Dear design office,

We run automatic beer counters at stadiums and festivals. Staff are hard to find on match days, so we want a six-axis robot arm that holds a cup under the tap, tilts it, straightens it as it fills and sets it before the customer. We'd take about 1,000 a year. It should be a middle-priced product: sturdy, but no laboratory instrument.

The arm needs 432 mm from shoulder pivot to wrist centre and a payload of 2 kg at the tool flange, for tools we'll add later. The waist must turn 140° either way, and no joint may be slower than 180°/s. It must find the tap again within 0.5 mm. If the power fails, it must not sink onto the counter.

Our counters have four M8 bolts on a 135 mm square and two 6 mm pins, 144 mm apart and 49 mm ahead of the waist axis. At night the arm points straight ahead in a housing 190 mm wide. One fitter lifts it in, so 18 kg is the limit. Our drive cabinet gives 200 V, for motors of 330 W in all.

The cup is plastic, 105 mm high, 80 mm across its rim, and tapers from 72 mm under the rim to 52 mm at the foot. Full, it weighs about 0.23 kg. The tool flange must follow ISO 9409-1-31.5-4-M5. Later tools need nine signal wires and four 4 mm air tubes near the wrist. Nothing may hang outside where a customer could catch it. Protection is IP30; the arm stands beside the tap and is wiped down, not hosed.

The maker is a machine-building shop. It can pay for eight steel moulds or dies at most, and its fitters work with hand tools.

Kind regards,
Head of Operations

# The design

**What the cup and the later tools ask**

A full cup is light. The 2 kg payload sizes the arm. The cup's axis lies 162 mm ahead of the wrist centre, so I also check the 2 kg there, beyond what is asked.

Returning within 0.5 mm at the cup, 595 mm from the shoulder pivot, allows 0.5 / 595 = 0.048°, or 2.9 minutes of arc at that joint alone. Ordinary planetary gearheads of this size can use that up in backlash. All six axes therefore get strain wave reducers.

**Links, and where the motors go**

The upper arm is 210 mm long. The forearm is also 210 mm, set 75 mm off the elbow pivot so that it can fold back past the upper arm. Stretched out, the reach is 210 + √(210² + 75²) = 433 mm.

The simplest shoulder has its motor in line with its reducer. The reducer's flange ends 58 mm from the arm's middle and the motor is 84 mm long, so that side would reach 142 mm. With 85 mm on the other side the arm would be 227 mm wide, too much for the housing. Instead, the shoulder and elbow motors lie across the upper arm, between its cheeks, and drive by belts. The arm stays 170 mm wide.

For the tool axis I weigh a motor in the forearm with bevel gears through the wrist. Bevels add backlash just where the cup is held. A 28 mm motor fits inside the wrist and drives its reducer directly. The price is a tail 51 mm behind the wrist centre, which swings in a forearm slot 63 mm deep.

**Torque, axis by axis**

At full reach the flange is 503 mm from the shoulder pivot, so 2 kg asks 2 × 9.81 × 0.503 = 9.9 N m. The arm's own weight adds about 19 N m by estimate.

| Axis | Holding torque needed | Rated / peak | Total reduction |
|---|---|---|---|
| Waist | none on a level counter | 18 / 54 N m | 100 |
| Shoulder | 29 N m; 31 with the 2 kg at the cup | 32 / 70 N m | 174.5 |
| Elbow | 11.5 N m; 13.3 at the cup | 14 / 36 N m | 133 |
| Forearm roll | 3.2 N m from 2 kg at the cup | 6.8 / 20 N m | 100 |
| Wrist pitch | 3.2 N m from 2 kg at the cup | 6.5 / 16 N m | 96 |
| Tool roll | none while the load is on its axis | 6.8 / 11 N m | 100 |

The shoulder's rating comes from its motor: 0.255 N m × 174.5 × 0.72 efficiency = 32 N m. With the gear's 120 alone it would be faster, but give only 0.255 × 120 × 0.72 = 22 N m. At 6,000 rpm it still turns at 36,000 / 174.5 = 206°/s.

The first three axes have 80 W motors and the others 30 W: 3 × 80 + 3 × 30 = 330 W, all that the cabinet allows. Each motor has a holding brake.

**Bearings at the joints**

Five reducers bring their own crossed roller bearing. At shoulder and elbow a second bearing, on a hollow trunnion in the opposite cheek, supports the link on both sides.

The wrist is only 59 mm wide in a 62 mm slot, which leaves no room for such a unit. It gets a flat gear set, 11 mm long, in a turned carrier, and runs in one ball bearing on each side.

**Castings under thin covers**

Six links carry the load. Die casting them would take six dies, and with the cover moulds that makes twelve moulds and dies against the eight allowed. Milling such hollow shapes from solid turns most of the metal into chips. I choose sand castings in A356 aluminium, with walls mostly 4.5 mm, and mill only the seats.

The covers are ABS, 2 mm thick. Seven covers need six moulds, because one forearm cover fits both sides. Shafts, caps and hubs are turned. Brackets and panels are laser-cut steel. None of these needs a mould or die.

The foot has little to do. Even an overrun into the shoulder's stop, 6.7 kN × 0.034 m = 228 N m, pulls only 228 / (2 × 0.135) = 840 N on each of two M8 bolts, which bear 8 kN even in class 4.6.

**A fork without a drive**

A gripper needs a drive, air or wires, and can crush a soft cup. A plain acetal fork holds the cup under its rim. The fork's mouth is 66 mm wide and the seated cup is wider at every height within the fork, so it can't slide out. Once the cup stands on the counter, the fork drops 40 mm, where the cup is 64 mm across, and draws away.

**Wires inside, belts on the other side**

Cables outside are ruled out. Slip rings for power, data and four air lines would be bulky, and 160° of turn doesn't need them. The harness passes through hollow reducers at waist and forearm roll, in tubes that keep it off the spinning shafts, and through the trunnions at shoulder and elbow. At shoulder, elbow and wrist pitch, belts run on one side and wires on the other.

At the waist 385 mm of loose harness takes 160°, which is 416° a metre; at the forearm roll 330 mm takes as much, or 485° a metre. Wires and hoses must lie loose and greased at both, never sleeved. At the wrist a flat loop winds onto a small spool. The user wires and air lines end at a plate on the forearm.

**Stops**

Waist, shoulder and elbow meet polyurethane, because they carry the most energy. Forearm roll and wrist pitch have bare steel pins, for which there is room. The tool axis has no hard stop.

**Putting it together and getting back in**

The waist reducer goes under the shoulder, and both are screwed to the base from below. The upper arm follows, then the elbow with forearm and wrist as one unit. Belts are hung on their motors at the bench, and slotted plates set their tension. Three bench-tested harnesses are drawn in with their plugs on, and a hand hole in the shoulder lets a fitter guide the lower one. Covers and then the fork go on last. The encoder batteries sit behind a small hatch at the rear.

**Check against the brief**

| Target | Verdict |
|---|---|
| Reach 432 mm | Met, 433 mm |
| Payload 2 kg | Likely for holding at full reach, 29 of 32 N m; the arm's own 19 N m are an estimate and must be measured, and fast moves tested |
| Waist 140° each way | Met, 160° |
| 180°/s on every joint | Met by ratio; the slowest is rated at 202°/s |
| Return within 0.5 mm | To be tested |
| No sinking without power | Brakes on all six motors; holding to be tested, and a torn belt would cut its joint off from the brake. Before release, the belts of shoulder, elbow, forearm roll and wrist pitch must be shown to bear twice the pull of a full-speed overrun, and be given a date for their change well inside their tested life |
| Width 190 mm | Met, 170 mm |
| Mass 18 kg | Met by estimate, 15.15 kg; to be weighed |
| 200 V, 330 W | Met for the motors; the brakes also need 24 V, 1.2 A, and the encoders 5 V, 0.5 A. Can the cabinet give these? |
| Counter bolts and pins, tool flange, cup | Met: 10 mm holes on a 135 mm square, 6 mm holes 144 mm apart and 49 mm ahead; four M5 on a 31.5 mm circle; a 73 mm fork ring under the 80 mm rim |
| Nine wires, four air tubes | Met, a nine-pin socket and four 4 mm fittings about 100 mm behind the wrist centre |
| Nothing hanging outside | Met on the arm itself; the supply leaves at the back of the base. Missed for a later tool's own leads, which will run outside from the forearm plate. They must lie in a snug jacket along forearm and wrist, which will limit wrist pitch and tool roll; its path and slack have to be worked out and tried with each tool |
| IP30 | Met at the drains: the base has nine 2 mm holes on each side, which keep out the 2.5 mm test probe. One 6 mm hole would let it in, and opens no more, as 9 × 2² = 6². Whether beer runs off through the small holes, fresh or half dried, has to be tried; the rest of the housing is to be tested. Missed against beer at the seams: the covers have no gaskets, so it can creep in, and 200 V plugs lie behind them. Before release the seams need gaskets; how these sit under walls only 2 mm thick, and whether the few screws press them evenly, has to be worked out |
| Eight steel moulds or dies | Met, six moulds; the castings need only patterns and core boxes |
| Hand tools | Missed in part: bearings, bushes and stop pins need a simple press. May the maker give its fitters a hand-lever one? |
| 1,000 a year, middle price | Not costed; reducers, motors and castings have to be priced at that number first |

The model still lacks the seam gaskets, the jacket for a later tool's leads, steel inserts for the seats of the two bare stop pins, thicker pads at the shoulder's stop and spring pins at the forearm roll.

These weak spots stay open:

- The shoulder has only about a tenth in hand at full reach, and 3% with 2 kg at the cup, where the elbow has 5%. If the measured weight asks more, the shoulder's belt ratio must rise, for which 202 / 180 leaves 12%, and the elbow needs a larger reducer.
- The harnesses are wear parts and need a life test. The wrist loop bends tightly and must be cut to within a millimetre or two.
- The belts at waist and forearm roll encircle the harness, which must be unplugged and drawn back to change them.
- A full-speed overrun dents the seats of the two bare stop pins. The axis must then be inspected and set again; the seats need steel inserts before release. At the shoulder an overrun squeezes a pad by about 2 mm, so 2 × 6.7 J / 0.002 m = 6.7 kN crosses the support bearing. Ball bearings of that size are rated for only about 3 kN at rest, so it may be dented and must be inspected too. Thicker pads are needed, which give 2 × 6.7 J / 3 kN = 4.5 mm.
- Some thick bosses in the castings are fed through thinner walls, so the first castings need an X-ray.
- The solid dowels at the forearm roll stand beside pilots with a little play and may bind. Slotted spring pins, as at the waist, must replace them.
- Reducer envelopes and the belt's tooth form must be confirmed with their suppliers before the first lot.

design.py (build123d, millimetres) builds the pieces and their assembly, and ends with product, the parts list, where each made piece names the folder of its shop programs. Its other words: bodies: what moves as one, the first standing still; joins: how the copies of a body hold; joints: a tree, each at 0 in the pose drawn; couples: gears, screws, belts and cables; order: each copy with the way it comes from, and how far; show: about six seconds of the product at work; stands: false if it is held, hung or bolted down; mounted: what a wall, door or bench holds; yearly: how many are made in a year; spec: the ratings, loads, sizes and flows of such a product; drives: what moves each axis; tools: tool points with their payload; harnesses: wires and cables with their ends, holds and runs, cut to length. Part 1 of 5:

FILE: design.py
"""Six-axis beer pouring arm of 432 mm reach, with a passive cup fork.

Each link is drawn in its own frame: x to the rear, z up, belts on the +y side, wires on the -y side.
"""
import math
from collections import defaultdict, namedtuple
from functools import cache
from itertools import count

from build123d import *


# ---------------------------------------------------------------- axes and pose
SHOULDER_HEIGHT, UPPER_ARM, ELBOW_OFFSET, FOREARM, FLANGE_REACH = 280, 210, 75, 210, 70
POSE = {"J1": 0, "J2": 36, "J3": 133, "J4": 0, "J5": -80, "J6": 0}
LIMITS = {"J1": (-160, 160), "J2": (-120, 120), "J3": (19, 160), "J4": (-160, 160), "J5": (-120, 120), "J6": (-360, 360)}
OVERRUN = 2  # J1, J4 and J5 meet a hard stop about this far past their limits, and are mastered against it

# ---------------------------------------------------------------- walls, fits and screws
WALL, COVER_WALL, DRAFT = 4.5, 2, 1.5
STOCK, SKIM = 2, 1.5  # machining stock on large and on small faces
SHEET, PLATE, THICK_PLATE = 1.5, 2.5, 3
SLIP, PRESS, LIGHT_PRESS, RUBBER_PRESS, LEAD_IN = 0.04, 0.01, 0.006, 0.5, 0.5
SEAT_PLAY, PILOT_PLAY = 0.01, 0.01  # an outer ring in its H7 seat; the H7/h6 pilots that centre a gear
SHIM = 0.5  # under an outer ring, picked to leave 0.02 to 0.05 of end play
KEY, KEY_LONG, KEY_IN_SHAFT, KEY_IN_HUB = 2, 6, 1.2, 1  # DIN 6885 A, tight in a P9 slot of the shaft
PITCH = {2.5: 0.45, 3: 0.5, 4: 0.7, 5: 0.8, 6: 1, 8: 1}
CLEARANCE = {2.5: 2.9, 3: 3.4, 4: 4.5, 5: 5.5, 6: 6.6}
CAP_HEAD = {2.5: (4.5, 2), 3: (5.5, 2.5), 4: (7, 3), 5: (8.5, 4), 6: (10, 5)}  # ISO 4762 head and key
WELL_R, BOSS_R = 3.75, 4.5
GLAND = (1.5, 0.8)  # a face groove that squeezes a 1 mm O-ring by a fifth
BEND_K = 0.38  # sheet is bent on a radius of one thickness

# ---------------------------------------------------------------- base
# A contour is a chain of circles (x, z, radius), anticlockwise, joined by tangents; a negative radius is hollow.
BASE_TOP, BASE_UNDER, DRUM_R, RIM_R, FLARE = 155, 7, 80, 85, (120, 145)
DECK_TOP, DECK_UNDER, DECK_BLEND = 136, 128, 70  # the reducer's pad runs out into the deck at this angle to the axis
SHAFT_ROOM_R, SHAFT_ROOM_TOP, SHAFT_ROOM_DRAFT = 7, 130, 45  # a hollow under the deck clears the J1 motor's shaft
LIP_TOP, LIP_R, LIP_WALL, LIP_GAP = 158, 79.5, 3, 1  # the lip stands inside the shoulder's skirt
DRAIN_D, DRAIN_ANGLES = 2, range(43, 68, 3)  # nine small holes on each side keep out the 2.5 mm probe of IP30
FOOT, FOOT_HIGH, FOOT_BOLTS, FOOT_HOLE, FOOT_DOWEL = 160, 14, 135, 10, (-49, 72)
FOOT_TOP, FOOT_STEP = 20, 56  # the foot steps down at its corners
NOTCH_X, NOTCH_Y, NOTCH_Z, NOTCH_ARCH = 35, 71, 30, 5.5
BOX_REAR, BOX_HALF, BOX_FRAME, BOX_EDGE = 141, 52, 7, 7.5
BOX_CONTOUR = [(60, 14.5, 7), (160, 14.5, 7), (160, 129, 7), (63, 138.5, 10)]
BOX_MOUTH_HALF, BOX_MOUTH_Z = 41.5, (17, 128)
PANEL_HALF, PANEL_Z = 51, (10, 136)
PANEL_SCREWS = [(y, z) for y in (-46.5, 46.5) for z in (22, 73, 124)]
BOTTOM_SCREW_CIRCLE = 144
SOCKET_AT, SOCKET_FLANGE, SOCKET_THICK, SOCKET_SHELL, SOCKET_BACK, SOCKET_SCREWS = (18, 43), 44, 3, 40, 34, 35
USER_SOCKET_AT, EARTH_AT = (-24, 54), (-14, 66)
AIR_INLETS = [(y, z) for y in (-32, -16) for z in (24, 38)]
HATCH_Z, HATCH, HATCH_COVER, HATCH_SCREWS = 100, (62, 52), (82, 57), 72
BOARD, BOARD_CORNER, BOARD_THICK, BOARD_HOLES, STANDOFF = (80, 54), 4, 1.6, (71, 44), 20
BUS_PLUG, FEED_PLUG, ENCODER_AMPS = (18, 0), (-14, 0), 0.08
CELL_D, CELL_LONG, CELL_PITCH, HOLDER = 14.5, 50.5, 17, (57, 16.5, 12)
STAY_Z, STAY_SCREWS, STAY_CLAMP, STAY_EARTHS = 44, (-66, -56), (-6, 34), [(16, 30), (6, 30)]
STOP_R, STOP_BLOCK, STOP_SCREWS, STOP_PAD, STOP_PAD_HALF = 61, (14, 28, 18), 14, 14, 15  # the block's pad runs into the drum's wall

# ---------------------------------------------------------------- shoulder
SHOULDER_FOOT, LINK_HALF = 156, 40
HEAD_R, NECK_R, NECK_X, NECK_Z, SHOULDER_CROWN, SHOULDER_EDGE = 50, 60, 97.5, 224, 2.5, 3
SHOULDER_CONTOUR = [(105, 153, 10), (NECK_X, NECK_Z, -NECK_R), (0, SHOULDER_HEIGHT, HEAD_R), (-NECK_X, NECK_Z, -NECK_R), (-105, 153, 10), (0, 130, 10)]
SKIRT_GABLE = [(100, 140, 20), (88, 243, -80), (0, 180, 27), (-88, 243, -80), (-100, 140, 20), (0, 120, 20)]
SKIRT_FALL, SKIRT_TAPER, SKIRT_EDGE, SKIRT_HEM = 11, 11, 5, 157
SIDE_PAD_Y, SIDE_PAD_Z, SIDE_PAD, SIDE_PAD_HOLES, SIDE_PAD_BACK = 83, 182, (26, 13), 15, 71
RECESS_Y, RECESS_Z, RECESS_WIDE, RECESS_HOLES = 81.5, 165, 9, 11  # under the near pad: two screws blank the holes for a range limiter
BUFFER_PIN, BUFFER_D, BUFFER_LONG, BUFFER_BOSS = (12, 45), 25, 20, 25
INDEX_X, INDEX_TOP, INDEX_R = (71, 80), 160, 86.5  # the index lug on the rim
PLUG_Z, PLUG_SEAT = SHOULDER_HEIGHT, 4
PLUG_THREAD, PLUG_BOSS_R, PLUG_RIB = 6, 7, 8  # the rib's thickness includes the wall
HAND_Z, HAND_SEAT, HAND_FRAME, HAND_HOLE, HAND_COVER, HAND_SCREWS = 222, 34.5, 6, (44, 44), (64, 56), (54, 38)  # in the back of the neck

# ---------------------------------------------------------------- upper arm
CHEEK_IN, CHEEK = 42, 5
ARM_HEAD_R, ARM_TOP_R, ARM_SEAM, ARM_RIM = 55, 42.5, 54, 4
MOTOR_SEAT, ARM_EARTH_AT = 50, (29, 110)
ARM_CONTOUR = [(0, 0, ARM_HEAD_R), (65, 50, -25), (77, 175, -40), (0, UPPER_ARM, ARM_TOP_R), (646, 62, 700)]
ARM_BOX = [(0, 84, 30), (15, 88, 23), (20, 148, 16), (0, 148, 22), (-21, 146, 16), (-15, 88, 23)]
ARM_BOX_ENDS = [(0, 84, 30), (15, 88, 23), (20, 148, 16), (0, 148, 22), (-30, 143, 17), (-20, 101, 31)]
ARM_CROWN, ARM_CROWN_ALONG, ARM_CROWN_ACROSS, ARM_COVER_DRAFT, ARM_COVER_EDGE = 85, 1750, 380, 6, 8
ARM_COVER_SCREWS = [(-35, 177, ARM_SEAM, 68), (26, 177, ARM_SEAM, 68), (-43, 42, ARM_SEAM, 78), (30, 42, ARM_SEAM, 78)]  # x, z, y of seat and head
TRUNK_X, ARM_CLAMPS, ARM_CLAMP_SEAT = -15, {"lower": 80, "upper": 160}, 50
COUPLING, COUPLING_PITCH, COUPLING_BLOCK, COUPLING_SCREW = (8, 23), 9.5, (31, 21, 10), 15

# ---------------------------------------------------------------- elbow and forearm
SEAM_X, SEAM_GAP, FORE_HALF, FORE_SEAM, FORE_HIGH, FORE_CROWN, FORE_EDGE = -87, 1.6, 54, 44, 46, 4.5, 10
FORE_SWEEP, NOSE_R, TAIL_X, TAIL_R, TAIL_TAPER_R = 1200, 42, 65, 36, 700
FORE_CONTOUR = [(-FOREARM, 0, NOSE_R), (-90, FORE_SWEEP - FORE_HIGH, FORE_SWEEP), (TAIL_X, 0, TAIL_R), (-90, FORE_HIGH - FORE_SWEEP, FORE_SWEEP)]
LUG_R = 37
LUG_CONTOUR = [(0, -ELBOW_OFFSET, LUG_R), (27, -36, 8), (-55, -37, 8)]
LUG_ROOM = [(0, -ELBOW_OFFSET, LUG_R - WALL), (21, -20, 6), (-22, -20, 6)]
ELBOW_CUT_OUT = [(-2, -201, 170), (-61, -42, 4), (-40, -70, 4), (34, -70, 4), (34, -38.5, 4)]
ELBOW_COVER_SCREWS = [(-69, 23, 47, 49.5), (-69, -23, 47, 49.5), (83, 0, 42, 44.5)]
TOP_PAD_X, TOP_PAD_Z, TOP_PAD, TOP_PAD_HOLES = -60, 47, (15, 38), 26
POT_MOUTH, POT_OVAL, POT_BORE_R, POT_FLOOR, POT_R, BULKHEAD = -76, (45, 42.5), 40.5, -49, 41, (-46, -40)
ROLL_STOP_X, ROLL_PIN, ROLL_PIN_TIP = -52.5, (5, 16), 34.5
ROLL_DOG_R, ROLL_DOG, ROLL_DOG_EAR = 36.2, (7.4, 17, 13), 4  # its lug across, along and above the J4 flange
SPINE, SPINE_HALF = [(31, -31, 4.5), (64, -25, 6), (83, 0, 4), (45, 5, -29)], 6
FORE_REAR, FORE_RIM = SEAM_X - SEAM_GAP / 2, 6.6
FORK_HALF, FORK_DEPTH, FORK_FLARE = 31, 63, (30, 50, 6)  # the slot widens by 6 between heights 30 and 50
FORE_COVER_SCREWS = [(-93, 0, FORE_SEAM, 47), (-186, 34.5, FORE_SEAM, 47), (-186, -34.5, FORE_SEAM, 47)]
PORT_AT, PORT_Z, PORT_PLATE, PORT_WINDOW = (-108.5, -18.5), 42.5, (38, 37), (22, 35)
PORT_SOCKET, PORT_SCREWS = (0, 10.5), [(-15, -7), (15, -7)]
ELBOW_CLAMP_AT, ELBOW_CLAMP_X, ELBOW_CLAMP_LEAN, FORE_CLIP_AT, FORE_CLIP_LEAN = (-35, -19), -19, 30, (-166, -9), -18
TRAY_CONTOUR = [(-171, -7, 7), (-158, -7, 7), (-109, 7, 7), (-109, 28.5, 7), (-171, 28.5, 7)]
TRAY_THICK, TRAY_SEAT, TRAY_SCREWS = 2, ((-178.5, -101.5), (-14.5, 36)), [FORE_CLIP_AT, (-170, 12)]
ELBOW_EARTH_AT, ELBOW_EARTH_SEAT = (64, -25), 7
AIR_OUTLETS = [(x, y) for x in (-5.5, 5.5) for y in (-1.5, -12.5)]

# ---------------------------------------------------------------- wrist, fork and cup
WRIST_R, WRIST_HALF, WRIST_BARREL_R, WRIST_FRONT, WRIST_TAIL, WRIST_TAIL_EDGE = 32, 29.5, 29, 44, 51, 12
WRIST_BEARING_OUT = 1  # the near J5 bearing stands this far out of the wrist's flank
WRIST_REAR = 30  # the cover's seam lies behind the J5 bearings, not on their axis
WRIST_BORE, WRIST_COVER_SCREWS, WRIST_EARTH_AT, J6_MOTOR_FACE, ADAPTER_FLANGE = 46, 22, (-11.5, 19), 29, 3
FINGER_SCREW, FINGER_X, FINGER_Y, FINGER_Z, FINGER_WIDE = (-18.5, -14), -3, 17.5, 2.5, 5
SPOOL_R, SPOOL_NOSE_R, SPOOL_Y, SPOOL_THICK, SPOOL_WAY = 19, 8, 46.5, 6, 6
MOTOR_O_RING, FLANGE_O_RING, SHAFT_SEAL, SEAL_WASHER = 22, 20, (16, 3), (3.2, 7, 1)  # they shut the J6 grease room
FLANGE_D, FLANGE_RECESS, FLANGE_CIRCLE, FLANGE_THICK, FLANGE_PIN = 40, (20, 6), 31.5, 8, 5  # ISO 9409-1-31.5-4-M5
HUB_D, HUB_LONG, HUB_SLOT, HUB_SPIGOT, FORK_SCREWS = 48, 14, 5, 4, 32
CUP_REACH, FORK_THICK, FORK_OUT_R, FORK_IN_R, FORK_TIP, FORK_MOUTH = 162, 12, 46, 36.5, 25, 66
CUP_RIM_R, CUP_TOP_R, CUP_FOOT_R, CUP_HIGH, CUP_RIM, CUP_WALL, FOAM = 40, 36, 26, 105, 3, 0.6, 26

# ---------------------------------------------------------------- drives
Motor = namedtuple("Motor", "face pilot pilot_high circle screw shaft shaft_long key stator brake encoder slots")
BIG = Motor(40, 30, 2.5, 46, 4, 8, 20, 11.5, 42, 24, 18, 54)
SMALL = Motor(28, 20, 2, 30, 3, 6, 15, 6.5, 34, 19, 15, 42)

# Cup reducers with their own output bearing: z = 0 is the seat of the flange, the output face lies at -reach, the cup's rim at rim.
CupGear = namedtuple("CupGear", "d flange circle screw count body reach ring out out_circle out_screw out_count wave wave_wide rim pilot cap seat")
GEAR2 = CupGear(79, 8, 71, 4, 6, 63, 28, 13, 40, 27, 5, 6, 43, 7, 5, 45, 62, 50)
GEAR3 = CupGear(73, 7, 65, 4, 6, 56, 26, 12, 34, 23, 4, 6, 34, 7, 4, 36, 56, 49)
GEAR6 = CupGear(65, 7, 57, 3, 8, 48, 8, 11, 38, 30, 2.5, 4, 28, 5, 18.5, 40, None, None)  # 27 long: its circular spline reaches back into the wrist
CAP_SPIGOT, CAP_LIP, RIM_GAP, WAVE_HUB, HUB_NOSE = 2.5, 1, 0.5, (14, 5), 9.8
WEB, OUTPUT_BORE, OUTPUT_PIN_CIRCLE, CENTRING_BORE, CENTRING_FLOOR = 6, 16, 27, 14, 1.5

# J5 has room only for a flat component set; the wrist runs in a ball bearing in each cheek.
FlatGear = namedtuple("FlatGear", "d spline long circle screw count boss boss_thick bore out_circle out_count wave wave_wide room")
GEAR5 = FlatGear(50, 4.5, 11, 44, 3, 6, 23, 1.5, 11, 17, 9, 34, 4, 38)
Carrier = namedtuple("Carrier", "d flange circle screw count body seat")
CARRIER = Carrier(68, 3, 61, 3, 6, 54, FORK_HALF + CHEEK)
J5_FACE, J5_WEB, J5_HUB, J5_CAP, J5_O_RING = 20, 5, 5.5, 3, 37
J5_PIN = (3, 12)  # a slotted spring pin clocks hub and flexspline on the web, and gives as their pilots seat
J5_PIN_DEEP = 3.5  # the pin is hollow, so its hole in the web is blind and keeps the grease in the gear

# Hollow reducers: z = 0 is the seat of the circular spline, the output face lies at long.
HatGear = namedtuple("HatGear", "d flange out_circle spigot long body circle pilot screw count shaft end bore tube tail belt wave post")
GEAR1 = HatGear(90, 18, 82, 68, 34, 70, 60, 50, 4, 8, 32, 30, 21, 18.5, 6, -15.5, 48, 0)
GEAR4 = HatGear(80, 15, 74, 60, 32, 64, 54, 45, 3, 8, 27, 25, 19, 16.5, 4, -14, 42, 180)
TUBE_GAP, TUBE_FLANGE, TUBE_PILOT = 0.25, 2, 1
POST_FACE, POST_PRONG, POST_ARCH, POST_SIDE, POST_CLAMP, POST_EARTH = 9, 9, (13, 21), 13.5, 32, 44  # a cable post stands on each guide tube
DOWEL_LONG, SPRING_PIN_LONG, PIN_PROUD = {3: 8}, {3: 8, 4: 12}, {3: 4, 4: 5}

Clip = namedtuple("Clip", "bundle wide thick tab screw")
TRUNK_CLAMP, LEAD_CLIP = Clip(11, 9, 2, 1, 4), Clip(4, 7, 1, 2, 3)

# J2 and J3: a steel dog, screwed to the near cheek, runs in an arc groove of the link between the cheeks, and a pad on each face meets the groove's end.
# An overrun at full speed and load (6.7 and 3.1 J) squeezes a pad by a third, in under 4 degrees. A gauge pin masters the joint at the turn "master".
Dog = namedtuple("Dog", "radius angle wide tongue pad corner foot screw screws master")
DOG2, DOG3 = Dog(34, -90, 16, 10, 14, 2.6, 7, 5, 34, 90), Dog(28.5, 106, 8, 8, 7, 1.6, 5, 4, 29, 45)
PAD_THICK, PAD_HIGH, PAD_BULGE, PAD_OVERRUN, DOG_PLAY, DOG_GROOVE, KNUCKLE_WALL = 6, 14, 1.4, 0.5, 0.1, 14, 18
GAUGE_PIN, GAUGE_CIRCLE, TRUNNION_FLAT = 4, 54, 24
# J5: a hardened pin, pressed into the trunnion's flange, passes the near cheek and runs in an arc groove of the wrist, reach deep.
Stop = namedtuple("Stop", "pin radius angle reach")
STOP5, GROOVE_PLAY = Stop((5, 16), 22, 180, 3.5), 0.5

BELT_PITCH, BELT_WIDE, BELT_BACK, PITCH_LINE, PULLEY_WIDE = 3, 6, 1.2, 0.38, 7  # HTD 3M
GROOVE_R, GROOVE_DEEP, GROOVE_FLARE, TOOTH_TIP_R = 0.92, 1.28, 10, 0.3
FLAT, PULLEY_HUB, PULLEY_FLANGE, WHEEL_HUB, PULLEY_GAP, PULLEY_RECESS = 0.5, 4.5, 0.5, 5.5, 0.8, (13, 2.5)
END_WASHER, END_DRAW, SHAFT_COLLAR = (3.2, 12, 1), 0.3, 10  # a shaft ends short of its hub, so that the end screw draws the hub onto the collar
Stage = namedtuple("Stage", "wheel pinion belt")  # numbers of teeth
STAGE1, STAGE2, STAGE3, STAGE4, STAGE5 = Stage(48, 24, 75), Stage(32, 22, 86), Stage(32, 24, 80), Stage(40, 20, 53), Stage(24, 20, 81)

Bearing = namedtuple("Bearing", "bore d wide shoulder")
B684, B686, B688 = Bearing(4, 9, 4, 5.6), Bearing(6, 13, 5, 8.2), Bearing(8, 16, 5, 10.6)  # all with two rubbing seals
B6705, B6804, B6806 = Bearing(25, 32, 4, 27.3), Bearing(20, 32, 7, 23.8), Bearing(30, 42, 7, 33.8)
BEARINGS = {B684: 684, B686: 686, B688: 688, B6705: 6705, B6804: 6804, B6806: 6806}
Trunnion = namedtuple("Trunnion", "bearing d flange circle screw pilot bore seat cheek gap")
ARM_TRUNNION = Trunnion(B6806, 62, 3, 53, 4, 44, 24, CHEEK_IN + CHEEK, CHEEK, CHEEK_IN - LINK_HALF)
WRIST_TRUNNION = Trunnion(B6804, 54, 4, 41, 3, 34, 16, FORK_HALF + 7, 7, FORK_HALF - WRIST_HALF - WRIST_BEARING_OUT)


def clip_eye(size):
    return 0, size.bundle / 2 + size.thick + size.wide / 2, size.bundle / 2 + size.thick


def pitch_radius(teeth):
    return teeth * BELT_PITCH / math.tau


def tip_radius(teeth):
    return round(pitch_radius(teeth) - PITCH_LINE, 2)


def centres(stage):
    """The distance between two pulleys at which their belt is taut."""
    free = BELT_PITCH * (stage.belt - (stage.wheel + stage.pinion) / 2)
    return round((free + math.sqrt(free ** 2 - 8 * pitch_radius(stage.wheel - stage.pinion) ** 2)) / 4, 2)


ARM_SEAT, FORE_SEAT = CHEEK_IN + CHEEK, FORK_HALF + CHEEK
J1_OUTPUT, J4_OUTPUT = DECK_TOP + GEAR1.long, BULKHEAD[0] - GEAR4.long
J5_BOSS = J5_FACE + J5_HUB - FORE_SEAT
J5_RIM = J5_BOSS + GEAR5.long
J1_MOTOR_X, J1_PLATE_Z = centres(STAGE1), 111
J2_MOTOR_Z, J3_MOTOR_Z = centres(STAGE2), UPPER_ARM - centres(STAGE3)
J4_MOTOR_Y, J4_PLATE_X = centres(STAGE4), BULKHEAD[0] + 22.5
J5_MOTOR_Z = -21
J5_MOTOR_X = round(math.sqrt(centres(STAGE5) ** 2 - J5_MOTOR_Z ** 2), 2) - FOREARM

# An input shaft: its inner bearing, and the heights at which that bearing, the wave generator and the 688 bearing begin.
Input = namedtuple("Input", "bearing foot collar neck")
INPUT2, INPUT3 = (Input(B686, CENTRING_FLOOR + SHIM - gear.reach, gear.rim - gear.wave_wide - WAVE_HUB[1], gear.rim + RIM_GAP) for gear in (GEAR2, GEAR3))
INPUT5 = Input(B684, J5_BOSS + GEAR5.boss_thick - B684.wide, J5_RIM - 6, J5_RIM + RIM_GAP)


# ---------------------------------------------------------------- planes and plain bodies
def side_plane(y):
    """The side view's plane at y."""
    return Plane.XZ.offset(-y)


def across(x=0, z=0, side=1):
    """The plane on the arm's middle whose normal is the line along y through (x, z)."""
    return Plane((x, 0, z), x_dir=(1, 0, 0), z_dir=(0, side, 0))


def along(y=0, z=0, side=1):
    """The plane whose normal is the line along x through (y, z)."""
    return Plane((0, y, z), x_dir=(0, 1, 0), z_dir=(side, 0, 0))


def upright(x=0, y=0, side=1):
    """The plane whose normal is the line along z through (x, y)."""
    return Plane((x, y, 0), x_dir=(1, 0, 0), z_dir=(0, 0, side))


def on_circle(diameter, count, first=0.0):
    turns = [math.radians(first + 360 * k / count) for k in range(count)]
    return [(diameter / 2 * math.cos(turn), diameter / 2 * math.sin(turn)) for turn in turns]


def corners(wide, high):
    return [(x * wide / 2, y * high / 2) for x in (-1, 1) for y in (-1, 1)]


def spans(wide, high):
    return (-wide / 2, wide / 2), (-high / 2, high / 2)


def slope(depth, angle=DRAFT):
    return abs(depth) * math.tan(math.radians(angle))


def contour(circles, inset=0.0):
    """The closed outline round a chain of circles, moved inward by inset."""
    rings = [(Vector(x, y), r - inset) for x, y, r in circles]
    pairs = list(zip(rings, rings[1:] + rings[:1]))
    normals = [math.atan2((b - a).Y, (b - a).X) - math.acos((ra - rb) / (b - a).length) for (a, ra), (b, rb) in pairs]

    def on(ring, angle):
        return ring[0] + Vector(math.cos(angle), math.sin(angle)) * ring[1]

    edges = []
    for k, (ring, following) in enumerate(pairs):
        start, end = normals[k - 1], normals[k]
        turn = (end - start) % math.tau if ring[1] > 0 else -((start - end) % math.tau)
        edges.append(Edge.make_three_point_arc(on(ring, start), on(ring, start + turn / 2), on(ring, end)))
        edges.append(Edge.make_line(on(ring, end), on(following, end)))
    return Wire(edges)


def oblong(u, v, radius):
    """The chain of circles of a rounded rectangle."""
    return [(u[0] + radius, v[0] + radius, radius), (u[1] - radius, v[0] + radius, radius), (u[1] - radius, v[1] - radius, radius), (u[0] + radius, v[1] - radius, radius)]


def prism(circles, start, end, plane=Plane.XY, inset=0.0):
    return Solid.extrude(plane.offset(start) * Face(contour(circles, inset)), plane.z_dir * (end - start))


def lofted(circles, levels, ruled=True):
    """A contour carried across the arm through levels (y, inset)."""
    return Solid.make_loft([side_plane(y) * contour(circles, inset) for y, inset in levels], ruled)


def drafted(circles, half, inset=0.0):
    """A contour as a cast body that is fullest on the parting y = 0."""
    return lofted(circles, [(-half, inset + slope(half)), (0, inset), (half, inset + slope(half))])


def crowned(circles, half, crown, inset=0.0):
    """A contour as a body whose rim is bowed across its width."""
    return lofted(circles, [(-half, inset + crown), (0, inset), (half, inset + crown)], ruled=False)


def block(x=(-400, 400), y=(-400, 400), z=(-400, 400)):
    (x0, x1), (y0, y1), (z0, z1) = sorted(x), sorted(y), sorted(z)
    return Solid.make_box(x1 - x0, y1 - y0, z1 - z0, Plane((x0, y0, z0)))


def spun(profile, plane=Plane.XY):
    """A profile of (radius, height) corners revolved about the plane's normal."""
    return plane * Solid.revolve(Face(Wire.make_polygon([(r, 0, z) for r, z in profile])), 360, Axis.Z)


def rod(radius, start, end, plane=Plane.XY, draft=0.0):
    """A round boss along the plane's normal; it has its radius at end and widens by its draft toward start."""
    return spun([(0, start), (radius + slope(end - start, draft), start), (radius, end), (0, end)], plane)


def oval(a, b, plane):
    """An ellipse of half sizes a and b, in four quarters."""
    square = [(1, 0), (1, 1), (0, 1), (-1, 1), (-1, 0), (-1, -1), (0, -1), (1, -1), (1, 0)]
    points = [plane.from_local_coords((a * (x - y) / math.sqrt(2), b * (x + y) / math.sqrt(2), 0)) for x, y in square]
    return Wire([Edge.make_bezier(*points[k:k + 3], weights=[1, math.sqrt(0.5), 1]) for k in (0, 2, 4, 6)])


def round_off(body, radius):
    """Rounds the rim of the face that lies furthest toward +y."""
    return body.fillet(radius, max(body.faces(), key=lambda face: face.bounding_box().min.Y).edges())


# ---------------------------------------------------------------- machined features
# Each lies on a plane whose normal points out of the metal, toward the tool.
Facing = namedtuple("Facing", "name plane u v")
Bore = namedtuple("Bore", "name plane d depth fit points", defaults=(False, [(0, 0)]))
Pocket = namedtuple("Pocket", "name plane u v depth radius")
Slot = namedtuple("Slot", "name plane path wide depth")
Keyway = namedtuple("Keyway", "name plane bore")
Gland = namedtuple("Gland", "name plane bore")
Holes = namedtuple("Holes", "name plane points d depth kind through", defaults=("drill", False))
TAP_RUN_OUT, DRILL_POINT = 3, 0.18  # pitches drilled past a blind thread; height of the point in diameters


def hole_profile(holes):
    r, depth = holes.d / 2, holes.depth
    if holes.through or holes.kind == "spot face":
        return [(0, 0), (r, 0), (r, -depth), (0, -depth)]
    core = round(holes.d - (PITCH[holes.d] if holes.kind == "tap" else 0.2), 2)
    floor = depth + (TAP_RUN_OUT * PITCH[holes.d] if holes.kind == "tap" else 1)
    return [(0, 0), (r, 0), (r, -depth), (core / 2, -depth), (core / 2, -floor), (0, -floor - DRILL_POINT * core)]


def slot_outline(slot):
    """The round-ended outline of a straight or curved slot, on its plane."""
    path, r = slot.path, slot.wide / 2
    left, right = ([path @ t + Vector(0, 0, side * r).cross(path % t) for t in (0, 0.5, 1)] for side in (1, -1))
    flanks = [Edge.make_three_point_arc(*flank) if path.geom_type == GeomType.CIRCLE else Edge.make_line(flank[0], flank[2]) for flank in (left, right[::-1])]
    ends = [Edge.make_three_point_arc(left[2], path @ 1 + (path % 1) * r, right[2]), Edge.make_three_point_arc(right[0], path @ 0 - (path % 0) * r, left[0])]
    return slot.plane * Wire([flanks[0], ends[0], flanks[1], ends[1]])


def removed_by(feature):
    """The solids that a feature takes away."""
    plane = feature.plane
    if isinstance(feature, Facing):
        return [plane * block(feature.u, feature.v, (0, 30))]
    if isinstance(feature, Pocket):
        return [prism(oblong(feature.u, feature.v, feature.radius), -feature.depth, 0, plane)]
    if isinstance(feature, Slot):
        return [Solid.extrude(Face(slot_outline(feature)), plane.z_dir * -feature.depth)]
    if isinstance(feature, Keyway):
        return [plane * block((0, feature.bore / 2 + KEY_IN_HUB), (-KEY / 2, KEY / 2))]
    if isinstance(feature, Gland):
        return [spun(sleeve(feature.bore / 2, feature.bore / 2 + GLAND[0], -GLAND[1], 0), plane)]
    if isinstance(feature, Holes):
        profile = hole_profile(feature)
    else:
        r = feature.d / 2
        mouth = [(r + LEAD_IN, 0), (r, -LEAD_IN)] if feature.fit else [(r, 0)]
        profile = [(0, 0), *mouth, (r, -feature.depth), (0, -feature.depth)]
    return [plane * Pos(u, v) * spun(profile) for u, v in feature.points]


def machine(features):
    """Cuts faces, bores, pockets and holes from the part that is being built."""
    for feature in features:
        add(removed_by(feature), mode=Mode.SUBTRACT, clean=False)


def turned(profile):
    """Revolves a profile of (radius, height) corners into the part that is being built."""
    with BuildSketch(Plane.XZ) as section:
        with BuildLine():
            Polyline(*profile, close=True)
        make_face()
    revolve(section.sketch, Axis.Z)


def sunk(name, plane, d, top, floor, fit=False, points=((0, 0),)):
    """A bore given by the heights of its mouth and floor."""
    return Bore(name, plane.offset(top), d, top - floor, fit, points)


def pin_holes(name, plane, points, d, depth, through=False, tight=True):
    """Reamed holes for dowels, which are pressed into the tight ones."""
    return Holes(name, plane, points, d - 2 * PRESS * tight, depth, "ream", through)


def key_seat(shaft, z):
    """The plane on a shaft's +x side, whose x runs along the shaft."""
    return Plane((shaft / 2, 0, z), x_dir=(0, 0, 1), z_dir=(1, 0, 0))


def key_slot(shaft, z, run_out=0):
    half = (KEY_LONG - KEY) / 2
    return Slot("key slot", key_seat(shaft, z).offset(0.1), Edge.make_line((-half, 0), (half + run_out, 0)), KEY - 2 * PRESS, KEY_IN_SHAFT + 0.1)


def stop_at(stop):
    return on_circle(2 * stop.radius, 1, stop.angle)


def turned_by(plane, angle):
    return Plane(plane.location * Rot(Z=angle))


def dog_shank(dog, play=0.0):
    """The spans of a dog's shank, along the radius and across it; the pads pass where the shank does."""
    wide, long = dog.wide / 2 + play, dog.tongue / 2 + PAD_THICK + 0.5 + play
    return (dog.radius - wide, dog.radius + wide), (-long, long)


def dog_screws(dog):
    return [(dog.radius, side * dog.screws / 2) for side in (1, -1)]


def cheek_features(joint, x, z, gear, trunnion, stop, seam, turn):
    """What the two cheeks of a fork carry: a reducer at +y, and a trunnion at -y."""
    far, near, inside = across(x, z), turned_by(across(x, z, -1), stop.angle), trunnion.seat - trunnion.cheek
    seat, thick = far.offset(gear.seat), gear.seat - inside
    return [
        sunk(f"{joint} reducer seat", far, gear.d + 1, seam, gear.seat),
        Bore(f"{joint} reducer pilot", seat, gear.body, thick + 0.5, True),
        Holes(f"{joint} reducer screws", seat, on_circle(gear.circle, gear.count, turn), gear.screw, thick, "tap", True),
        pin_holes(f"{joint} reducer pin", seat, on_circle(gear.circle, 1, turn + 90), gear.screw, thick, True, False),
        sunk(f"{joint} trunnion seat", near, trunnion.d + 1, seam, trunnion.seat),
        Bore(f"{joint} trunnion pilot", near.offset(trunnion.seat), trunnion.pilot, trunnion.cheek + 0.5, True),
        Holes(f"{joint} trunnion screws", near.offset(trunnion.seat), on_circle(trunnion.circle, 4, 45), trunnion.screw, trunnion.cheek, "tap", True),
    ]


def dog_seat_features(joint, z, dog):
    """In the upper arm's near cheek: the dog's seat, the window that takes its shear, and the gauge hole."""
    seat = turned_by(across(0, z, -1), dog.angle).offset(ARM_SEAT)
    return [
        Slot(f"{joint} dog seat", seat.offset(STOCK), Edge.make_line(*dog_screws(dog)), dog.wide + 1, STOCK),
        Pocket(f"{joint} dog window", seat, *dog_shank(dog, DOG_PLAY), CHEEK + 0.5, dog.corner),
        Holes(f"{joint} dog screws", seat, dog_screws(dog), dog.screw, CHEEK, "tap", True),
        pin_holes(f"{joint} gauge hole", seat, on_circle(GAUGE_CIRCLE, 1, 90), GAUGE_PIN, CHEEK, True, False),
    ]


def dog_groove_features(joint, flank, dog, turns):
    """The groove for the fork's turns. Its flat ends meet the pads, and leave them room to bulge."""
    face, room = dog.tongue / 2 + PAD_THICK, PAD_BULGE * dog.pad / 2
    inner, outer = dog.radius - dog.wide / 2 - GROOVE_PLAY, round(math.hypot(dog.radius + dog.pad / 2, face) + GROOVE_PLAY)
    start, end, beyond = dog.angle + min(turns) - PAD_OVERRUN, dog.angle + max(turns) + PAD_OVERRUN, math.degrees((face - room - 1) / dog.radius)
    return [
        Slot(f"{joint} stop groove", flank, Edge.make_circle((inner + outer) / 2, start_angle=start - beyond, end_angle=end + beyond), outer - inner, DOG_GROOVE),
        *[Pocket(f"{joint} stop face", turned_by(flank, angle), (dog.radius - room, dog.radius + room), sorted((side * face, side * (face - room - dog.corner))), DOG_GROOVE, dog.corner)
          for side, angle in ((-1, start), (1, end))],
        pin_holes(f"{joint} gauge hole", flank, on_circle(GAUGE_CIRCLE, 1, dog.angle + 90 + dog.master), GAUGE_PIN, 6, tight=False),
    ]


def support_features(joint, flank, bearing, deep, proud=0):
    """The near flank of the link between the cheeks: the way to its web, and the bearing seat."""
    return [Bore(f"{joint} web", flank, bearing.d - 3.5, deep), Bore(f"{joint} support bearing seat", flank, bearing.d + SEAT_PLAY, bearing.wide + SHIM - proud, True)]


def knuckle_features(joint, x, z, gear, dog, turns):
    """The web for a reducer's output. Its centring bore and pin hole are cut from the near side, in line with the support bearing."""
    far, near, face = across(x, z), across(x, z, -1), gear.seat - gear.reach
    return [
        sunk(f"{joint} output face", far, gear.out + 10, face + STOCK, face),
        Holes(f"{joint} output screws", far.offset(face), on_circle(gear.out_circle, gear.out_count), CLEARANCE[gear.out_screw], WEB + STOCK, through=True),
        Bore("bearing boss", near.offset(LINK_HALF + STOCK), B6806.d + 12, STOCK),
        *support_features(joint, near.offset(LINK_HALF), B6806, LINK_HALF + face - WEB),
        *dog_groove_features(joint, near.offset(LINK_HALF), dog, turns),
        Bore(f"{joint} centring bore", near.offset(WEB - face), CENTRING_BORE, WEB + 0.5, True),
        pin_holes(f"{joint} output pin", near.offset(WEB - face), on_circle(OUTPUT_PIN_CIRCLE, 1, -90), 4, WEB, True, False),
    ]


def earth_hole(plane):
    return Holes("earth screw", plane, [(0, 0)], 4, 8.5, "tap")


def cover_holes(screws, depth):
    return [Holes("cover screw", across(x, z, side).offset(seat), [(0, 0)], 3, depth, "tap") for side in (1, -1) for x, z, seat, _ in screws]


# ---------------------------------------------------------------- sculpted outer bodies
def side_pad(side):
    pad = across(0, SIDE_PAD_Z, side)
    return Solid.make_loft([oval(SIDE_PAD[0] / 2 + grown, SIDE_PAD[1] / 2 + grown, pad.offset(y)) for y, grown in ((SIDE_PAD_Y - 12, 1), (SIDE_PAD_Y + SKIM, 0))])


@cache
def shoulder_body(inset=0.0):
    """The waisted column, and the gabled skirt that spreads from its flanks to the tapered rim."""
    column = crowned(SHOULDER_CONTOUR, LINK_HALF - inset, SHOULDER_CROWN, inset)
    if not inset:
        column = column.fillet(SHOULDER_EDGE, [edge for edge in column.edges() if edge.bounding_box().size.Y < 0.1])
    root, foot, top = LINK_HALF - 6 - inset, SHOULDER_FOOT - 12, SHOULDER_HEIGHT + 2 * HEAD_R
    rim = [(0, foot), (RIM_R - inset, foot), (RIM_R - inset, SKIRT_HEM), (RIM_R - inset - slope(top - SKIRT_HEM, SKIRT_TAPER), top), (0, top)]
    body = (column & spun(rim)).solid()
    for side in (1, -1):
        skirt = (lofted(SKIRT_GABLE, [(side * root, inset - 1), (side * 90, inset - 1 + slope(90 - root, SKIRT_FALL))]) & spun(rim)).solid()
        wall = skirt.faces().filter_by(GeomType.CONE).sort_by(SortBy.AREA)[-1]
        eaves = [edge for edge in wall.edges() if side * edge.center().Y > root + 0.1 and edge.center().Z > foot + 0.1]
        body = body.fuse(skirt if inset else skirt.fillet(SKIRT_EDGE, eaves).fuse(side_pad(side)))
    return (body & block(z=(SHOULDER_FOOT - STOCK - inset, top))).solid()


@cache
def arm_cover_body(inset=0.0):
    """The +y cover of the upper arm: crowned both ways, and lower toward the elbow."""
    low, high = ARM_SEAM - 4, ARM_CROWN + 3
    walls = lofted(ARM_CONTOUR, [(low, inset - slope(ARM_SEAM - low, ARM_COVER_DRAFT)), (high, inset + slope(high - ARM_SEAM, ARM_COVER_DRAFT))])
    sections, half = [], ARM_HEAD_R + 10
    for z in (-70, 100, 270):
        crest = ARM_CROWN - inset - z ** 2 / (2 * ARM_CROWN_ALONG)
        eaves = crest - half ** 2 / (2 * ARM_CROWN_ACROSS)
        bow = Edge.make_three_point_arc((-half, eaves, z), (0, crest, z), (half, eaves, z))
        sections.append(Wire([bow, *Wire.make_polygon([bow @ 1, (half, crest - 50, z), (-half, crest - 50, z), bow @ 0], close=False).edges()]))
    return round_off((walls & Solid.make_loft(sections)).solid(), ARM_COVER_EDGE - inset)


@cache
def elbow_cover_body(inset=0.0):
    """The +y half of the elbow: ridged on the middle, and drawn in toward the tail."""
    walls = lofted(FORE_CONTOUR, [(-2, inset - 0.1), (FORE_HALF / 2, inset + FORE_CROWN / 3), (FORE_HALF + 2, inset + FORE_CROWN + 0.3)], ruled=False)
    flank, run, front = FORE_HALF - inset, 120, SEAM_X - 10
    tail = Edge.make_tangent_arc((0, flank), (1, 0), (run, flank - run ** 2 / (2 * TAIL_TAPER_R)))
    plan = Face(Wire([tail, *Wire.make_polygon([tail @ 1, (run, -10), (front, -10), (front, flank), (0, flank)], close=False).edges()]))
    body = (walls & Solid.extrude(Pos(Z=-100) * plan, (0, 0, 200))).solid()
    rim = [edge for edge in body.edges() if edge.bounding_box().min.Y > FORE_HALF / 2 and edge.bounding_box().size.X > 0.1]
    return body.fillet(FORE_EDGE - inset, rim)


@cache
def forearm_body(inset=0.0):
    """The forearm, run on past the roll seam."""
    return crowned(FORE_CONTOUR, FORE_HALF - inset, FORE_CROWN * (1 - inset / FORE_HALF) ** 2, inset)


@cache
def forearm_cover_body(inset=0.0):
    """The forearm's +y flank with its rounded edge and its end wall at the seam."""
    behind = Pos(FORE_REAR - inset, FORE_SEAM) * Rot(Z=1) * block(x=(0, 400))
    return round_off(forearm_body(inset), FORE_EDGE - inset).cut(behind).solid()


def fork_gap(grown=0.0):
    """The round-ended slot in which the wrist swings, bevelled at top and bottom."""
    slot = [(-FOREARM - 40, 0, FORK_HALF), (-FOREARM + FORK_DEPTH - FORK_HALF, 0, FORK_HALF)]
    start, end, wider = FORK_FLARE
    levels = [(-end, wider), (-start, 0), (start, 0), (end, wider)]
    return Solid.make_loft([Pos(Z=z) * contour(slot, -grown - more) for z, more in levels], ruled=True)


# ---------------------------------------------------------------- base
def drum(inset, bottom, top):
    return spun([(0, bottom), (DRUM_R - inset, bottom), (DRUM_R - inset, FLARE[0]), (RIM_R - inset, FLARE[1]), (RIM_R - inset, top), (0, top)])


def base_notches(grown=0.0):
    notch = oblong((-NOTCH_X, NOTCH_X), (-30, NOTCH_Z), 6)
    return [lofted(notch, [(side * (NOTCH_Y - grown), -grown), (side * 90, -grown - 1)]) for side in (1, -1)]


def rear_box(inset=0.0):
    box = drafted(BOX_CONTOUR, BOX_HALF - inset, inset) & block(x=(0, BOX_REAR + STOCK))
    return box.fillet(BOX_EDGE - inset, [edge for edge in box.edges() if abs(edge.center().Y) > BOX_HALF - inset - 0.1 and edge.center().Z > FLARE[0] and edge.length > BOX_HALF])


def base_room(inset=WALL):
    """The room under the deck and in the rear box."""
    under_deck = drum(inset, -10, BASE_TOP) & block(z=(-10, DECK_UNDER + WALL - inset))
    box = rear_box(inset) & block(x=(0, BOX_REAR - BOX_FRAME + WALL - inset))
    box = box.cut(drum(WALL - inset, 0, BASE_TOP) & block(z=(DECK_UNDER + WALL - inset, 400)))
    return under_deck.fuse(box).cut(*base_notches(inset))


def box_mouth(end):
    return prism(oblong((-BOX_MOUTH_HALF, BOX_MOUTH_HALF), BOX_MOUTH_Z, 4), BOX_REAR - 2 * BOX_FRAME, end, along())

@cache
def base_casting():
    half, slots = FOOT / 2, BIG.slots / 2
    with BuildPart() as casting:
        add(drafted(oblong((-half, half), (BASE_UNDER + 1, FOOT_TOP + STOCK), 3), half))
        step = Pos(FOOT_STEP, FOOT_STEP) * Rot(Z=DRAFT) * prism(oblong((0, 40), (0, 40), 10), 0, NOTCH_Z)
        add([corner for near in (step, step.mirror(Plane.YZ)) for corner in (near, near.mirror(Plane.XZ))], mode=Mode.SUBTRACT)
        add(drafted(oblong((-NOTCH_X, NOTCH_X), (FOOT_HIGH - 4, NOTCH_Z), 6), half, -NOTCH_ARCH - slope(half)))
        for span in ((-half, -NOTCH_X + 5), (NOTCH_X - 5, half)):
            add(drafted(oblong(span, (-2 * STOCK, FOOT_HIGH + 2 * STOCK), 3), half))
        add(prism(oblong((-half - 1, half + 1), (-half, half), 14), -10, 50), mode=Mode.INTERSECT)
        add(drum(0, BASE_UNDER - STOCK, BASE_TOP + STOCK))
        add(rear_box())
        add(base_notches(), mode=Mode.SUBTRACT)
        add([rod(DRUM_R - 1, -10, BASE_UNDER - STOCK), block(x=(-90, 90), y=(-NOTCH_X, NOTCH_X), z=(-10, BASE_UNDER - STOCK))], mode=Mode.SUBTRACT)
        add(base_room(), mode=Mode.SUBTRACT)
        add(drum(WALL, 0, 200) & block(z=(DECK_TOP - 1, 200)), mode=Mode.SUBTRACT)
        add(box_mouth(200), mode=Mode.SUBTRACT)
        # the lip on the rim, and pads for the reducer and the stop block
        add(spun([(LIP_R + SKIM, FLARE[1] + 2), (LIP_R + SKIM, LIP_TOP + SKIM), (LIP_R - LIP_WALL, LIP_TOP + SKIM), (LIP_R - LIP_WALL, BASE_TOP - 1)]))
        add(rod(GEAR1.body / 2, DECK_UNDER - SKIM, DECK_TOP + SKIM))
        add(rod(GEAR1.body / 2, DECK_TOP - 1, DECK_TOP + SKIM, draft=DECK_BLEND))
        stop_pad = oblong((-STOP_PAD_HALF, STOP_PAD_HALF), (STOP_R - STOP_PAD_HALF, RIM_R + WALL), 6)
        add(prism(stop_pad, DECK_TOP - STOP_PAD, DECK_TOP + SKIM) & drum(WALL / 2, 0, BASE_TOP))
        add(rod(GEAR1.pilot / 2 - STOCK, 100, 200), mode=Mode.SUBTRACT)
        add(rod(SHAFT_ROOM_R, DECK_UNDER - 1, SHAFT_ROOM_TOP, upright(J1_MOTOR_X), SHAFT_ROOM_DRAFT), mode=Mode.SUBTRACT)
        # posts for the motor plate, a shelf for the cable stay, bosses for the bottom plate
        add([rod(5, DECK_UNDER + 1, J1_PLATE_Z - SKIM, upright(J1_MOTOR_X, y), DRAFT) for y in (-slots, slots)])
        add(prism(oblong((-77, STAY_SCREWS[1] + 4), (-7, 7), 3), STAY_Z - SKIM, STAY_Z + 6))
        add([rod(5, BASE_UNDER - STOCK, BASE_UNDER + 12, upright(x, y)) for x, y in on_circle(BOTTOM_SCREW_CIRCLE, 4, 45)])
    return casting.part


def base_features():
    top, under, rear = upright(), upright(side=-1), along().offset(BOX_REAR)
    bolts, slots = corners(FOOT_BOLTS, FOOT_BOLTS), [(J1_MOTOR_X, side * BIG.slots / 2) for side in (1, -1)]
    drain, deck = along(0, DECK_TOP - 0.8 + DRAIN_D / 2).offset(RIM_R), DECK_TOP - DECK_UNDER + STOCK
    return [
        Facing("feet", under, (-82, 82), (-82, 82)),
        Bore("bottom plate seat", under, 2 * DRUM_R + 1, BASE_UNDER),
        Holes("anchor holes", under.offset(2 * STOCK), bolts, FOOT_HOLE, FOOT_HIGH + 4 * STOCK, through=True),
        Holes("reference holes", under, [(FOOT_DOWEL[0], side * FOOT_DOWEL[1]) for side in (1, -1)], 6, FOOT_TOP + 1, "ream", True),
        Pocket("cable stay seat", under.offset(STOCK - STAY_Z), (STAY_SCREWS[0] - 6, STAY_SCREWS[1] + 14), (-10, 10), STOCK, 8.2),
        Holes("cable stay screws", under.offset(-STAY_Z), [(x, 0) for x in STAY_SCREWS], 3, 6, "tap", True),
        Bore("motor posts", under.offset(STOCK - J1_PLATE_Z), 20, STOCK, points=slots),
        Bore("reducer screw face", under.offset(STOCK - DECK_UNDER), GEAR1.body + 1, STOCK),
        Holes("motor plate screws", under.offset(-J1_PLATE_Z), slots, BIG.screw, 9, "tap"),
        Holes("bottom plate screws", under.offset(-BASE_UNDER), on_circle(BOTTOM_SCREW_CIRCLE, 4, 45), 3, 7.5, "tap"),
        Holes("anchor seats", top.offset(FOOT_HIGH + 4), bolts, 18, 4, "spot face"),
        Facing("lip", top.offset(LIP_TOP), (-87, 87), (-87, 87)),
        sunk("deck", top, 2 * (LIP_R - LIP_WALL - 1), DECK_TOP + STOCK, DECK_TOP),
        sunk("reducer pilot", top, GEAR1.pilot, DECK_TOP, DECK_UNDER - STOCK, True),
        Holes("reducer screws", top.offset(DECK_TOP), on_circle(GEAR1.circle, GEAR1.count, 22.5), CLEARANCE[GEAR1.screw], deck, through=True),
        pin_holes("reducer pin", top.offset(DECK_TOP), on_circle(GEAR1.circle, 1), GEAR1.screw, deck, True, False),
        Holes("stop block screws", top.offset(DECK_TOP), [(0, STOP_R + side * STOP_SCREWS / 2) for side in (1, -1)], 6, STOP_PAD, "tap", True),
        *[Holes("drain", Plane(Rot(Z=side * angle) * drain.location), [(0, 0)], DRAIN_D, 2 * WALL, through=True) for side in (1, -1) for angle in DRAIN_ANGLES],
        Facing("panel face", rear, (-54, 54), (4, 142)),
        Holes("panel screws", rear, PANEL_SCREWS, 3, 6.5, "tap"),
    ]


def make_base():
    with BuildPart() as base:
        add(base_casting())
        machine(base_features())
        with BuildSketch(Plane.XY.offset(BASE_TOP)):  # the rim round the lip
            Circle(RIM_R + 1)
            Circle(LIP_R, mode=Mode.SUBTRACT)
        extrude(amount=LIP_TOP - BASE_TOP, mode=Mode.SUBTRACT)
    return base.part


# ---------------------------------------------------------------- shoulder
J2_FACE, J3_FACE, HEM_ROOF = GEAR2.seat - GEAR2.reach, GEAR3.seat - GEAR3.reach, LIP_TOP + LIP_GAP
BUFFER_HOLE = BUFFER_PIN[1] - BUFFER_LONG


@cache
def shoulder_casting():
    head, near, back = across(0, SHOULDER_HEIGHT), across(0, SHOULDER_HEIGHT, -1), along(0, HAND_Z)
    with BuildPart() as room:
        add(shoulder_body(WALL))
        # the floor with its ring for the J1 reducer, the boss of the J1 stop pin, and the metal behind the pads and the recess
        floor = [(GEAR1.spigot / 2 - STOCK, -SKIM), (GEAR1.d / 2 + 1, -SKIM), (GEAR1.d / 2 + 3, 1.5), (RIM_R, 1.5), (RIM_R, 7), (GEAR1.spigot / 2 - STOCK, 7)]
        add(spun(floor, Plane.XY.offset(J1_OUTPUT)), mode=Mode.SUBTRACT)
        add(rod(BUFFER_BOSS / 2, HEM_ROOF - SKIM, HEM_ROOF + BUFFER_HOLE + 2, upright(0, -STOP_R)), mode=Mode.SUBTRACT)
        add([block((-12, 12), (side * SIDE_PAD_BACK, side * 90), (foot, NECK_Z)) for side, foot in ((1, J1_OUTPUT + 3), (-1, HEM_ROOF - 1))], mode=Mode.SUBTRACT)
        # the boss of the inspection plug, the web for the J2 output, and the wall for the support bearing and the stop groove
        add(rod(PLUG_BOSS_R, HEAD_R, HEAD_R - PLUG_SEAT - PLUG_THREAD, along(0, PLUG_Z, -1), 10), mode=Mode.SUBTRACT)
        add(rod(HEAD_R - 1, J2_FACE - WEB - SKIM, 60, head), mode=Mode.SUBTRACT)
        add(rod(HEAD_R - 3, 60, LINK_HALF - KNUCKLE_WALL, near), mode=Mode.SUBTRACT)
        # the rib that feeds the plug's boss from the web as the casting freezes
        add(block((-HEAD_R, PLUG_RIB - HEAD_R), (0, J2_FACE), (PLUG_Z - PLUG_BOSS_R, PLUG_Z + PLUG_BOSS_R)), mode=Mode.SUBTRACT)
        # the frame of the hand hole
        frame, opening = oblong(*spans(2 * LINK_HALF, HAND_COVER[1] + 10), 3), oblong(*spans(HAND_HOLE[0] - 3, HAND_HOLE[1] - 3), 6)
        add(prism(frame, HAND_SEAT - HAND_FRAME, RIM_R, back).cut(prism(opening, 0, 2 * RIM_R, back)), mode=Mode.SUBTRACT)
    with BuildPart() as casting:
        add(shoulder_body())
        add(drafted(oblong(INDEX_X, (SHOULDER_FOOT - 1, INDEX_TOP + 1), 2), HEAD_R) & rod(INDEX_R, 0, NECK_Z) & block(y=(-RIM_R, 0)))
        add(rod(B6806.d / 2 + WALL, LINK_HALF - 1, LINK_HALF + SKIM, near, 10))
        add(room.part, mode=Mode.SUBTRACT)
        add(rod(HEAD_R - SHOULDER_CROWN - WALL, 60, J2_FACE - 0.5, head, DRAFT), mode=Mode.SUBTRACT)
        add(rod(GEAR2.out / 2 + 3, J2_FACE - 1, J2_FACE + SKIM, head, 10))
        add(rod(BUFFER_PIN[0] / 2 - SKIM, SHOULDER_FOOT, HEM_ROOF + BUFFER_HOLE + 3, upright(0, -STOP_R)), mode=Mode.SUBTRACT)
        add(rod(B6806.d / 2 - 3.5, 0, 60, near), mode=Mode.SUBTRACT)
    return casting.part


def shoulder_features():
    under, front, recess = upright(side=-1), along(0, PLUG_Z, -1), across(0, RECESS_Z, -1).offset(RECESS_Y)
    hand = along(0, HAND_Z).offset(HAND_SEAT)
    features = [
        Facing("foot", under.offset(-SHOULDER_FOOT), (-87, 87), (-87, 87)),
        Bore("J1 output seat", under.offset(STOCK - J1_OUTPUT), GEAR1.d + 6, STOCK),
        Bore("J1 output pilot", under.offset(-J1_OUTPUT), GEAR1.spigot, 7.5, True),
        Holes("J1 output screws", under.offset(-J1_OUTPUT), on_circle(GEAR1.out_circle, GEAR1.count, 22.5), GEAR1.screw, 7, "tap", True),
        pin_holes("J1 output pin", under.offset(-J1_OUTPUT), on_circle(GEAR1.out_circle, 1), GEAR1.screw, 7, True, False),
        sunk("room for the base's lip", under, 2 * (LIP_R + LIP_GAP + 0.1), -SHOULDER_FOOT, -HEM_ROOF),
        Bore("J1 stop pin", upright(0, -STOP_R, -1).offset(-HEM_ROOF), BUFFER_PIN[0] - 3 * PRESS, BUFFER_HOLE, True),
        *knuckle_features("J2", 0, SHOULDER_HEIGHT, GEAR2, DOG2, LIMITS["J2"]),
        Pocket("hand hole seat", hand.offset(12), *spans(HAND_COVER[0] + 1, HAND_COVER[1] + 1), 12, 6.5),
        Pocket("hand hole", hand, *spans(*HAND_HOLE), HAND_FRAME + 0.5, 6.5),
        Holes("hand hole screws", hand, corners(*HAND_SCREWS), 3, HAND_FRAME + 1.5, "tap"),
        Slot("recess", recess.offset(4), Edge.make_line(*on_circle(RECESS_HOLES, 2)), RECESS_WIDE, 4),
        Holes("recess screws", recess, on_circle(RECESS_HOLES, 2), 3, 9, "tap"),
        sunk("inspection plug seat", front, 9, HEAD_R + 1, HEAD_R - PLUG_SEAT),
        Holes("inspection plug", front.offset(HEAD_R - PLUG_SEAT), [(0, 0)], 4, PLUG_THREAD, "tap", True),
    ]
    for side in (1, -1):
        pad = across(0, SIDE_PAD_Z, side)
        features.append(Pocket("accessory pad", pad.offset(SIDE_PAD_Y + 5), (-15, 15), (-8, 8), 5, 6.5))
        features.append(Holes("accessory holes", pad.offset(SIDE_PAD_Y), on_circle(SIDE_PAD_HOLES, 2), 4, 7, "tap"))
    return features


def make_shoulder():
    with BuildPart() as shoulder:
        add(shoulder_casting())
        machine(shoulder_features())
    return shoulder.part


# ---------------------------------------------------------------- upper arm
def arm_box(inset, half):
    """The motor box between the cheeks; its front is scooped to clear the rolling forearm."""
    return Solid.make_loft([side_plane(y) * contour(circles, inset) for y, circles in ((-half, ARM_BOX_ENDS), (0, ARM_BOX), (half, ARM_BOX_ENDS))])


ARM_WINDOW = oblong((-21.5, 21.5), (J2_MOTOR_Z - 22.5, J3_MOTOR_Z + 22.5), 5)
ARM_CLAMP_SCREWS, PARTING_Z = [(TRUNK_X - clip_eye(TRUNK_CLAMP)[1], z) for z in ARM_CLAMPS.values()], sum(ARM_CLAMPS.values()) / 2


@cache
def upper_arm_casting():
    outer = ARM_SEAM + STOCK
    with BuildPart() as casting:
        for side, floor in ((1, MOTOR_SEAT + SKIM), (-1, ARM_SEAT + SKIM)):
            add(lofted(ARM_CONTOUR, [(side * CHEEK_IN, -slope(ARM_SEAM - CHEEK_IN)), (side * outer, slope(STOCK))]))
            add(lofted(ARM_CONTOUR, [(side * floor, ARM_RIM + 0.3), (side * (outer + 1), ARM_RIM)]), mode=Mode.SUBTRACT)
            for x, z, *_ in ARM_COVER_SCREWS + [ARM_EARTH_AT] * (side < 0):
                lug = [(x, z, BOSS_R), (x + math.copysign(4, x), z, BOSS_R)]
                add(lofted(lug, [(side * ARM_SEAT, -0.3), (side * outer, 0)]))
        add([rod(BOSS_R, ARM_SEAT, ARM_CLAMP_SEAT + SKIM, across(x, z, -1), 3) for x, z in ARM_CLAMP_SCREWS])
        add(arm_box(0, CHEEK_IN + 1))
        add(arm_box(WALL, CHEEK_IN + 1) & block(y=(-CHEEK_IN, CHEEK_IN)), mode=Mode.SUBTRACT)
        add(prism(ARM_WINDOW, -outer, outer, Plane.XZ), mode=Mode.SUBTRACT)
        for z, gear in ((0, GEAR2), (UPPER_ARM, GEAR3)):
            add(rod(gear.body / 2 - STOCK, outer, CHEEK_IN - 1, across(0, z), 3), mode=Mode.SUBTRACT)
            add(rod(ARM_TRUNNION.pilot / 2 - STOCK, outer, CHEEK_IN - 1, across(0, z, -1), 3), mode=Mode.SUBTRACT)
    return casting.part


def upper_arm_features():
    far, near, block_seat = across(), across(side=-1), across(TRUNK_X - COUPLING_SCREW, PARTING_Z, -1).offset(ARM_SEAT)
    slots = [(side * BIG.slots / 2, -z) for z in (J2_MOTOR_Z, J3_MOTOR_Z) for side in (1, -1)]
    return [
        Facing("cover seam", far.offset(ARM_SEAM), (-57, 57), (-255, 57)),
        Facing("cover seam", near.offset(ARM_SEAM), (-57, 57), (-57, 255)),
        *cheek_features("J2", 0, 0, GEAR2, ARM_TRUNNION, DOG2, ARM_SEAM, -90),
        *cheek_features("J3", 0, UPPER_ARM, GEAR3, ARM_TRUNNION, DOG3, ARM_SEAM, 90),
        *dog_seat_features("J2", 0, DOG2),
        *dog_seat_features("J3", UPPER_ARM, DOG3),
        Pocket("motor plate seat", far.offset(ARM_SEAM), (-32.5, 32.5), (-J3_MOTOR_Z - 26, -J2_MOTOR_Z + 26), ARM_SEAM - MOTOR_SEAT, 6.5),
        Holes("motor plate screws", far.offset(MOTOR_SEAT), slots, BIG.screw, MOTOR_SEAT - CHEEK_IN, "tap", True),
        earth_hole(across(*ARM_EARTH_AT, -1).offset(ARM_SEAM)),
        Bore("clamp bosses", near.offset(ARM_CLAMP_SEAT + STOCK), 12, STOCK, points=ARM_CLAMP_SCREWS),
        Holes("lower clamp screw", near.offset(ARM_CLAMP_SEAT), ARM_CLAMP_SCREWS[:1], TRUNK_CLAMP.screw, ARM_CLAMP_SEAT - CHEEK_IN, "tap", True),
        Holes("upper clamp screw", near.offset(ARM_CLAMP_SEAT), ARM_CLAMP_SCREWS[1:], TRUNK_CLAMP.screw, 6.5, "tap"),
        Pocket("coupling block seat", block_seat.offset(STOCK), (-9, COUPLING_SCREW), (-5.1, 5.1), STOCK, 3.2),
        Holes("coupling block screw", block_seat, [(0, 0)], 3, CHEEK, "tap", True),
        *cover_holes(ARM_COVER_SCREWS, 7),
    ]


def make_upper_arm():
    with BuildPart() as arm:
        add(upper_arm_casting())
        machine(upper_arm_features())
    return arm.part


# ---------------------------------------------------------------- elbow frame
def top_pad(grown, bottom, top):
    return Solid.extrude(Face(oval(TOP_PAD[0] / 2 + grown, TOP_PAD[1] / 2 + grown, upright(TOP_PAD_X).offset(bottom))), (0, 0, top - bottom))


def lug_room(grown=0.0):
    return prism(LUG_ROOM, WEB + SKIM - J3_FACE - grown, LINK_HALF - B6806.wide - 2 + grown, Plane.XZ, -grown)
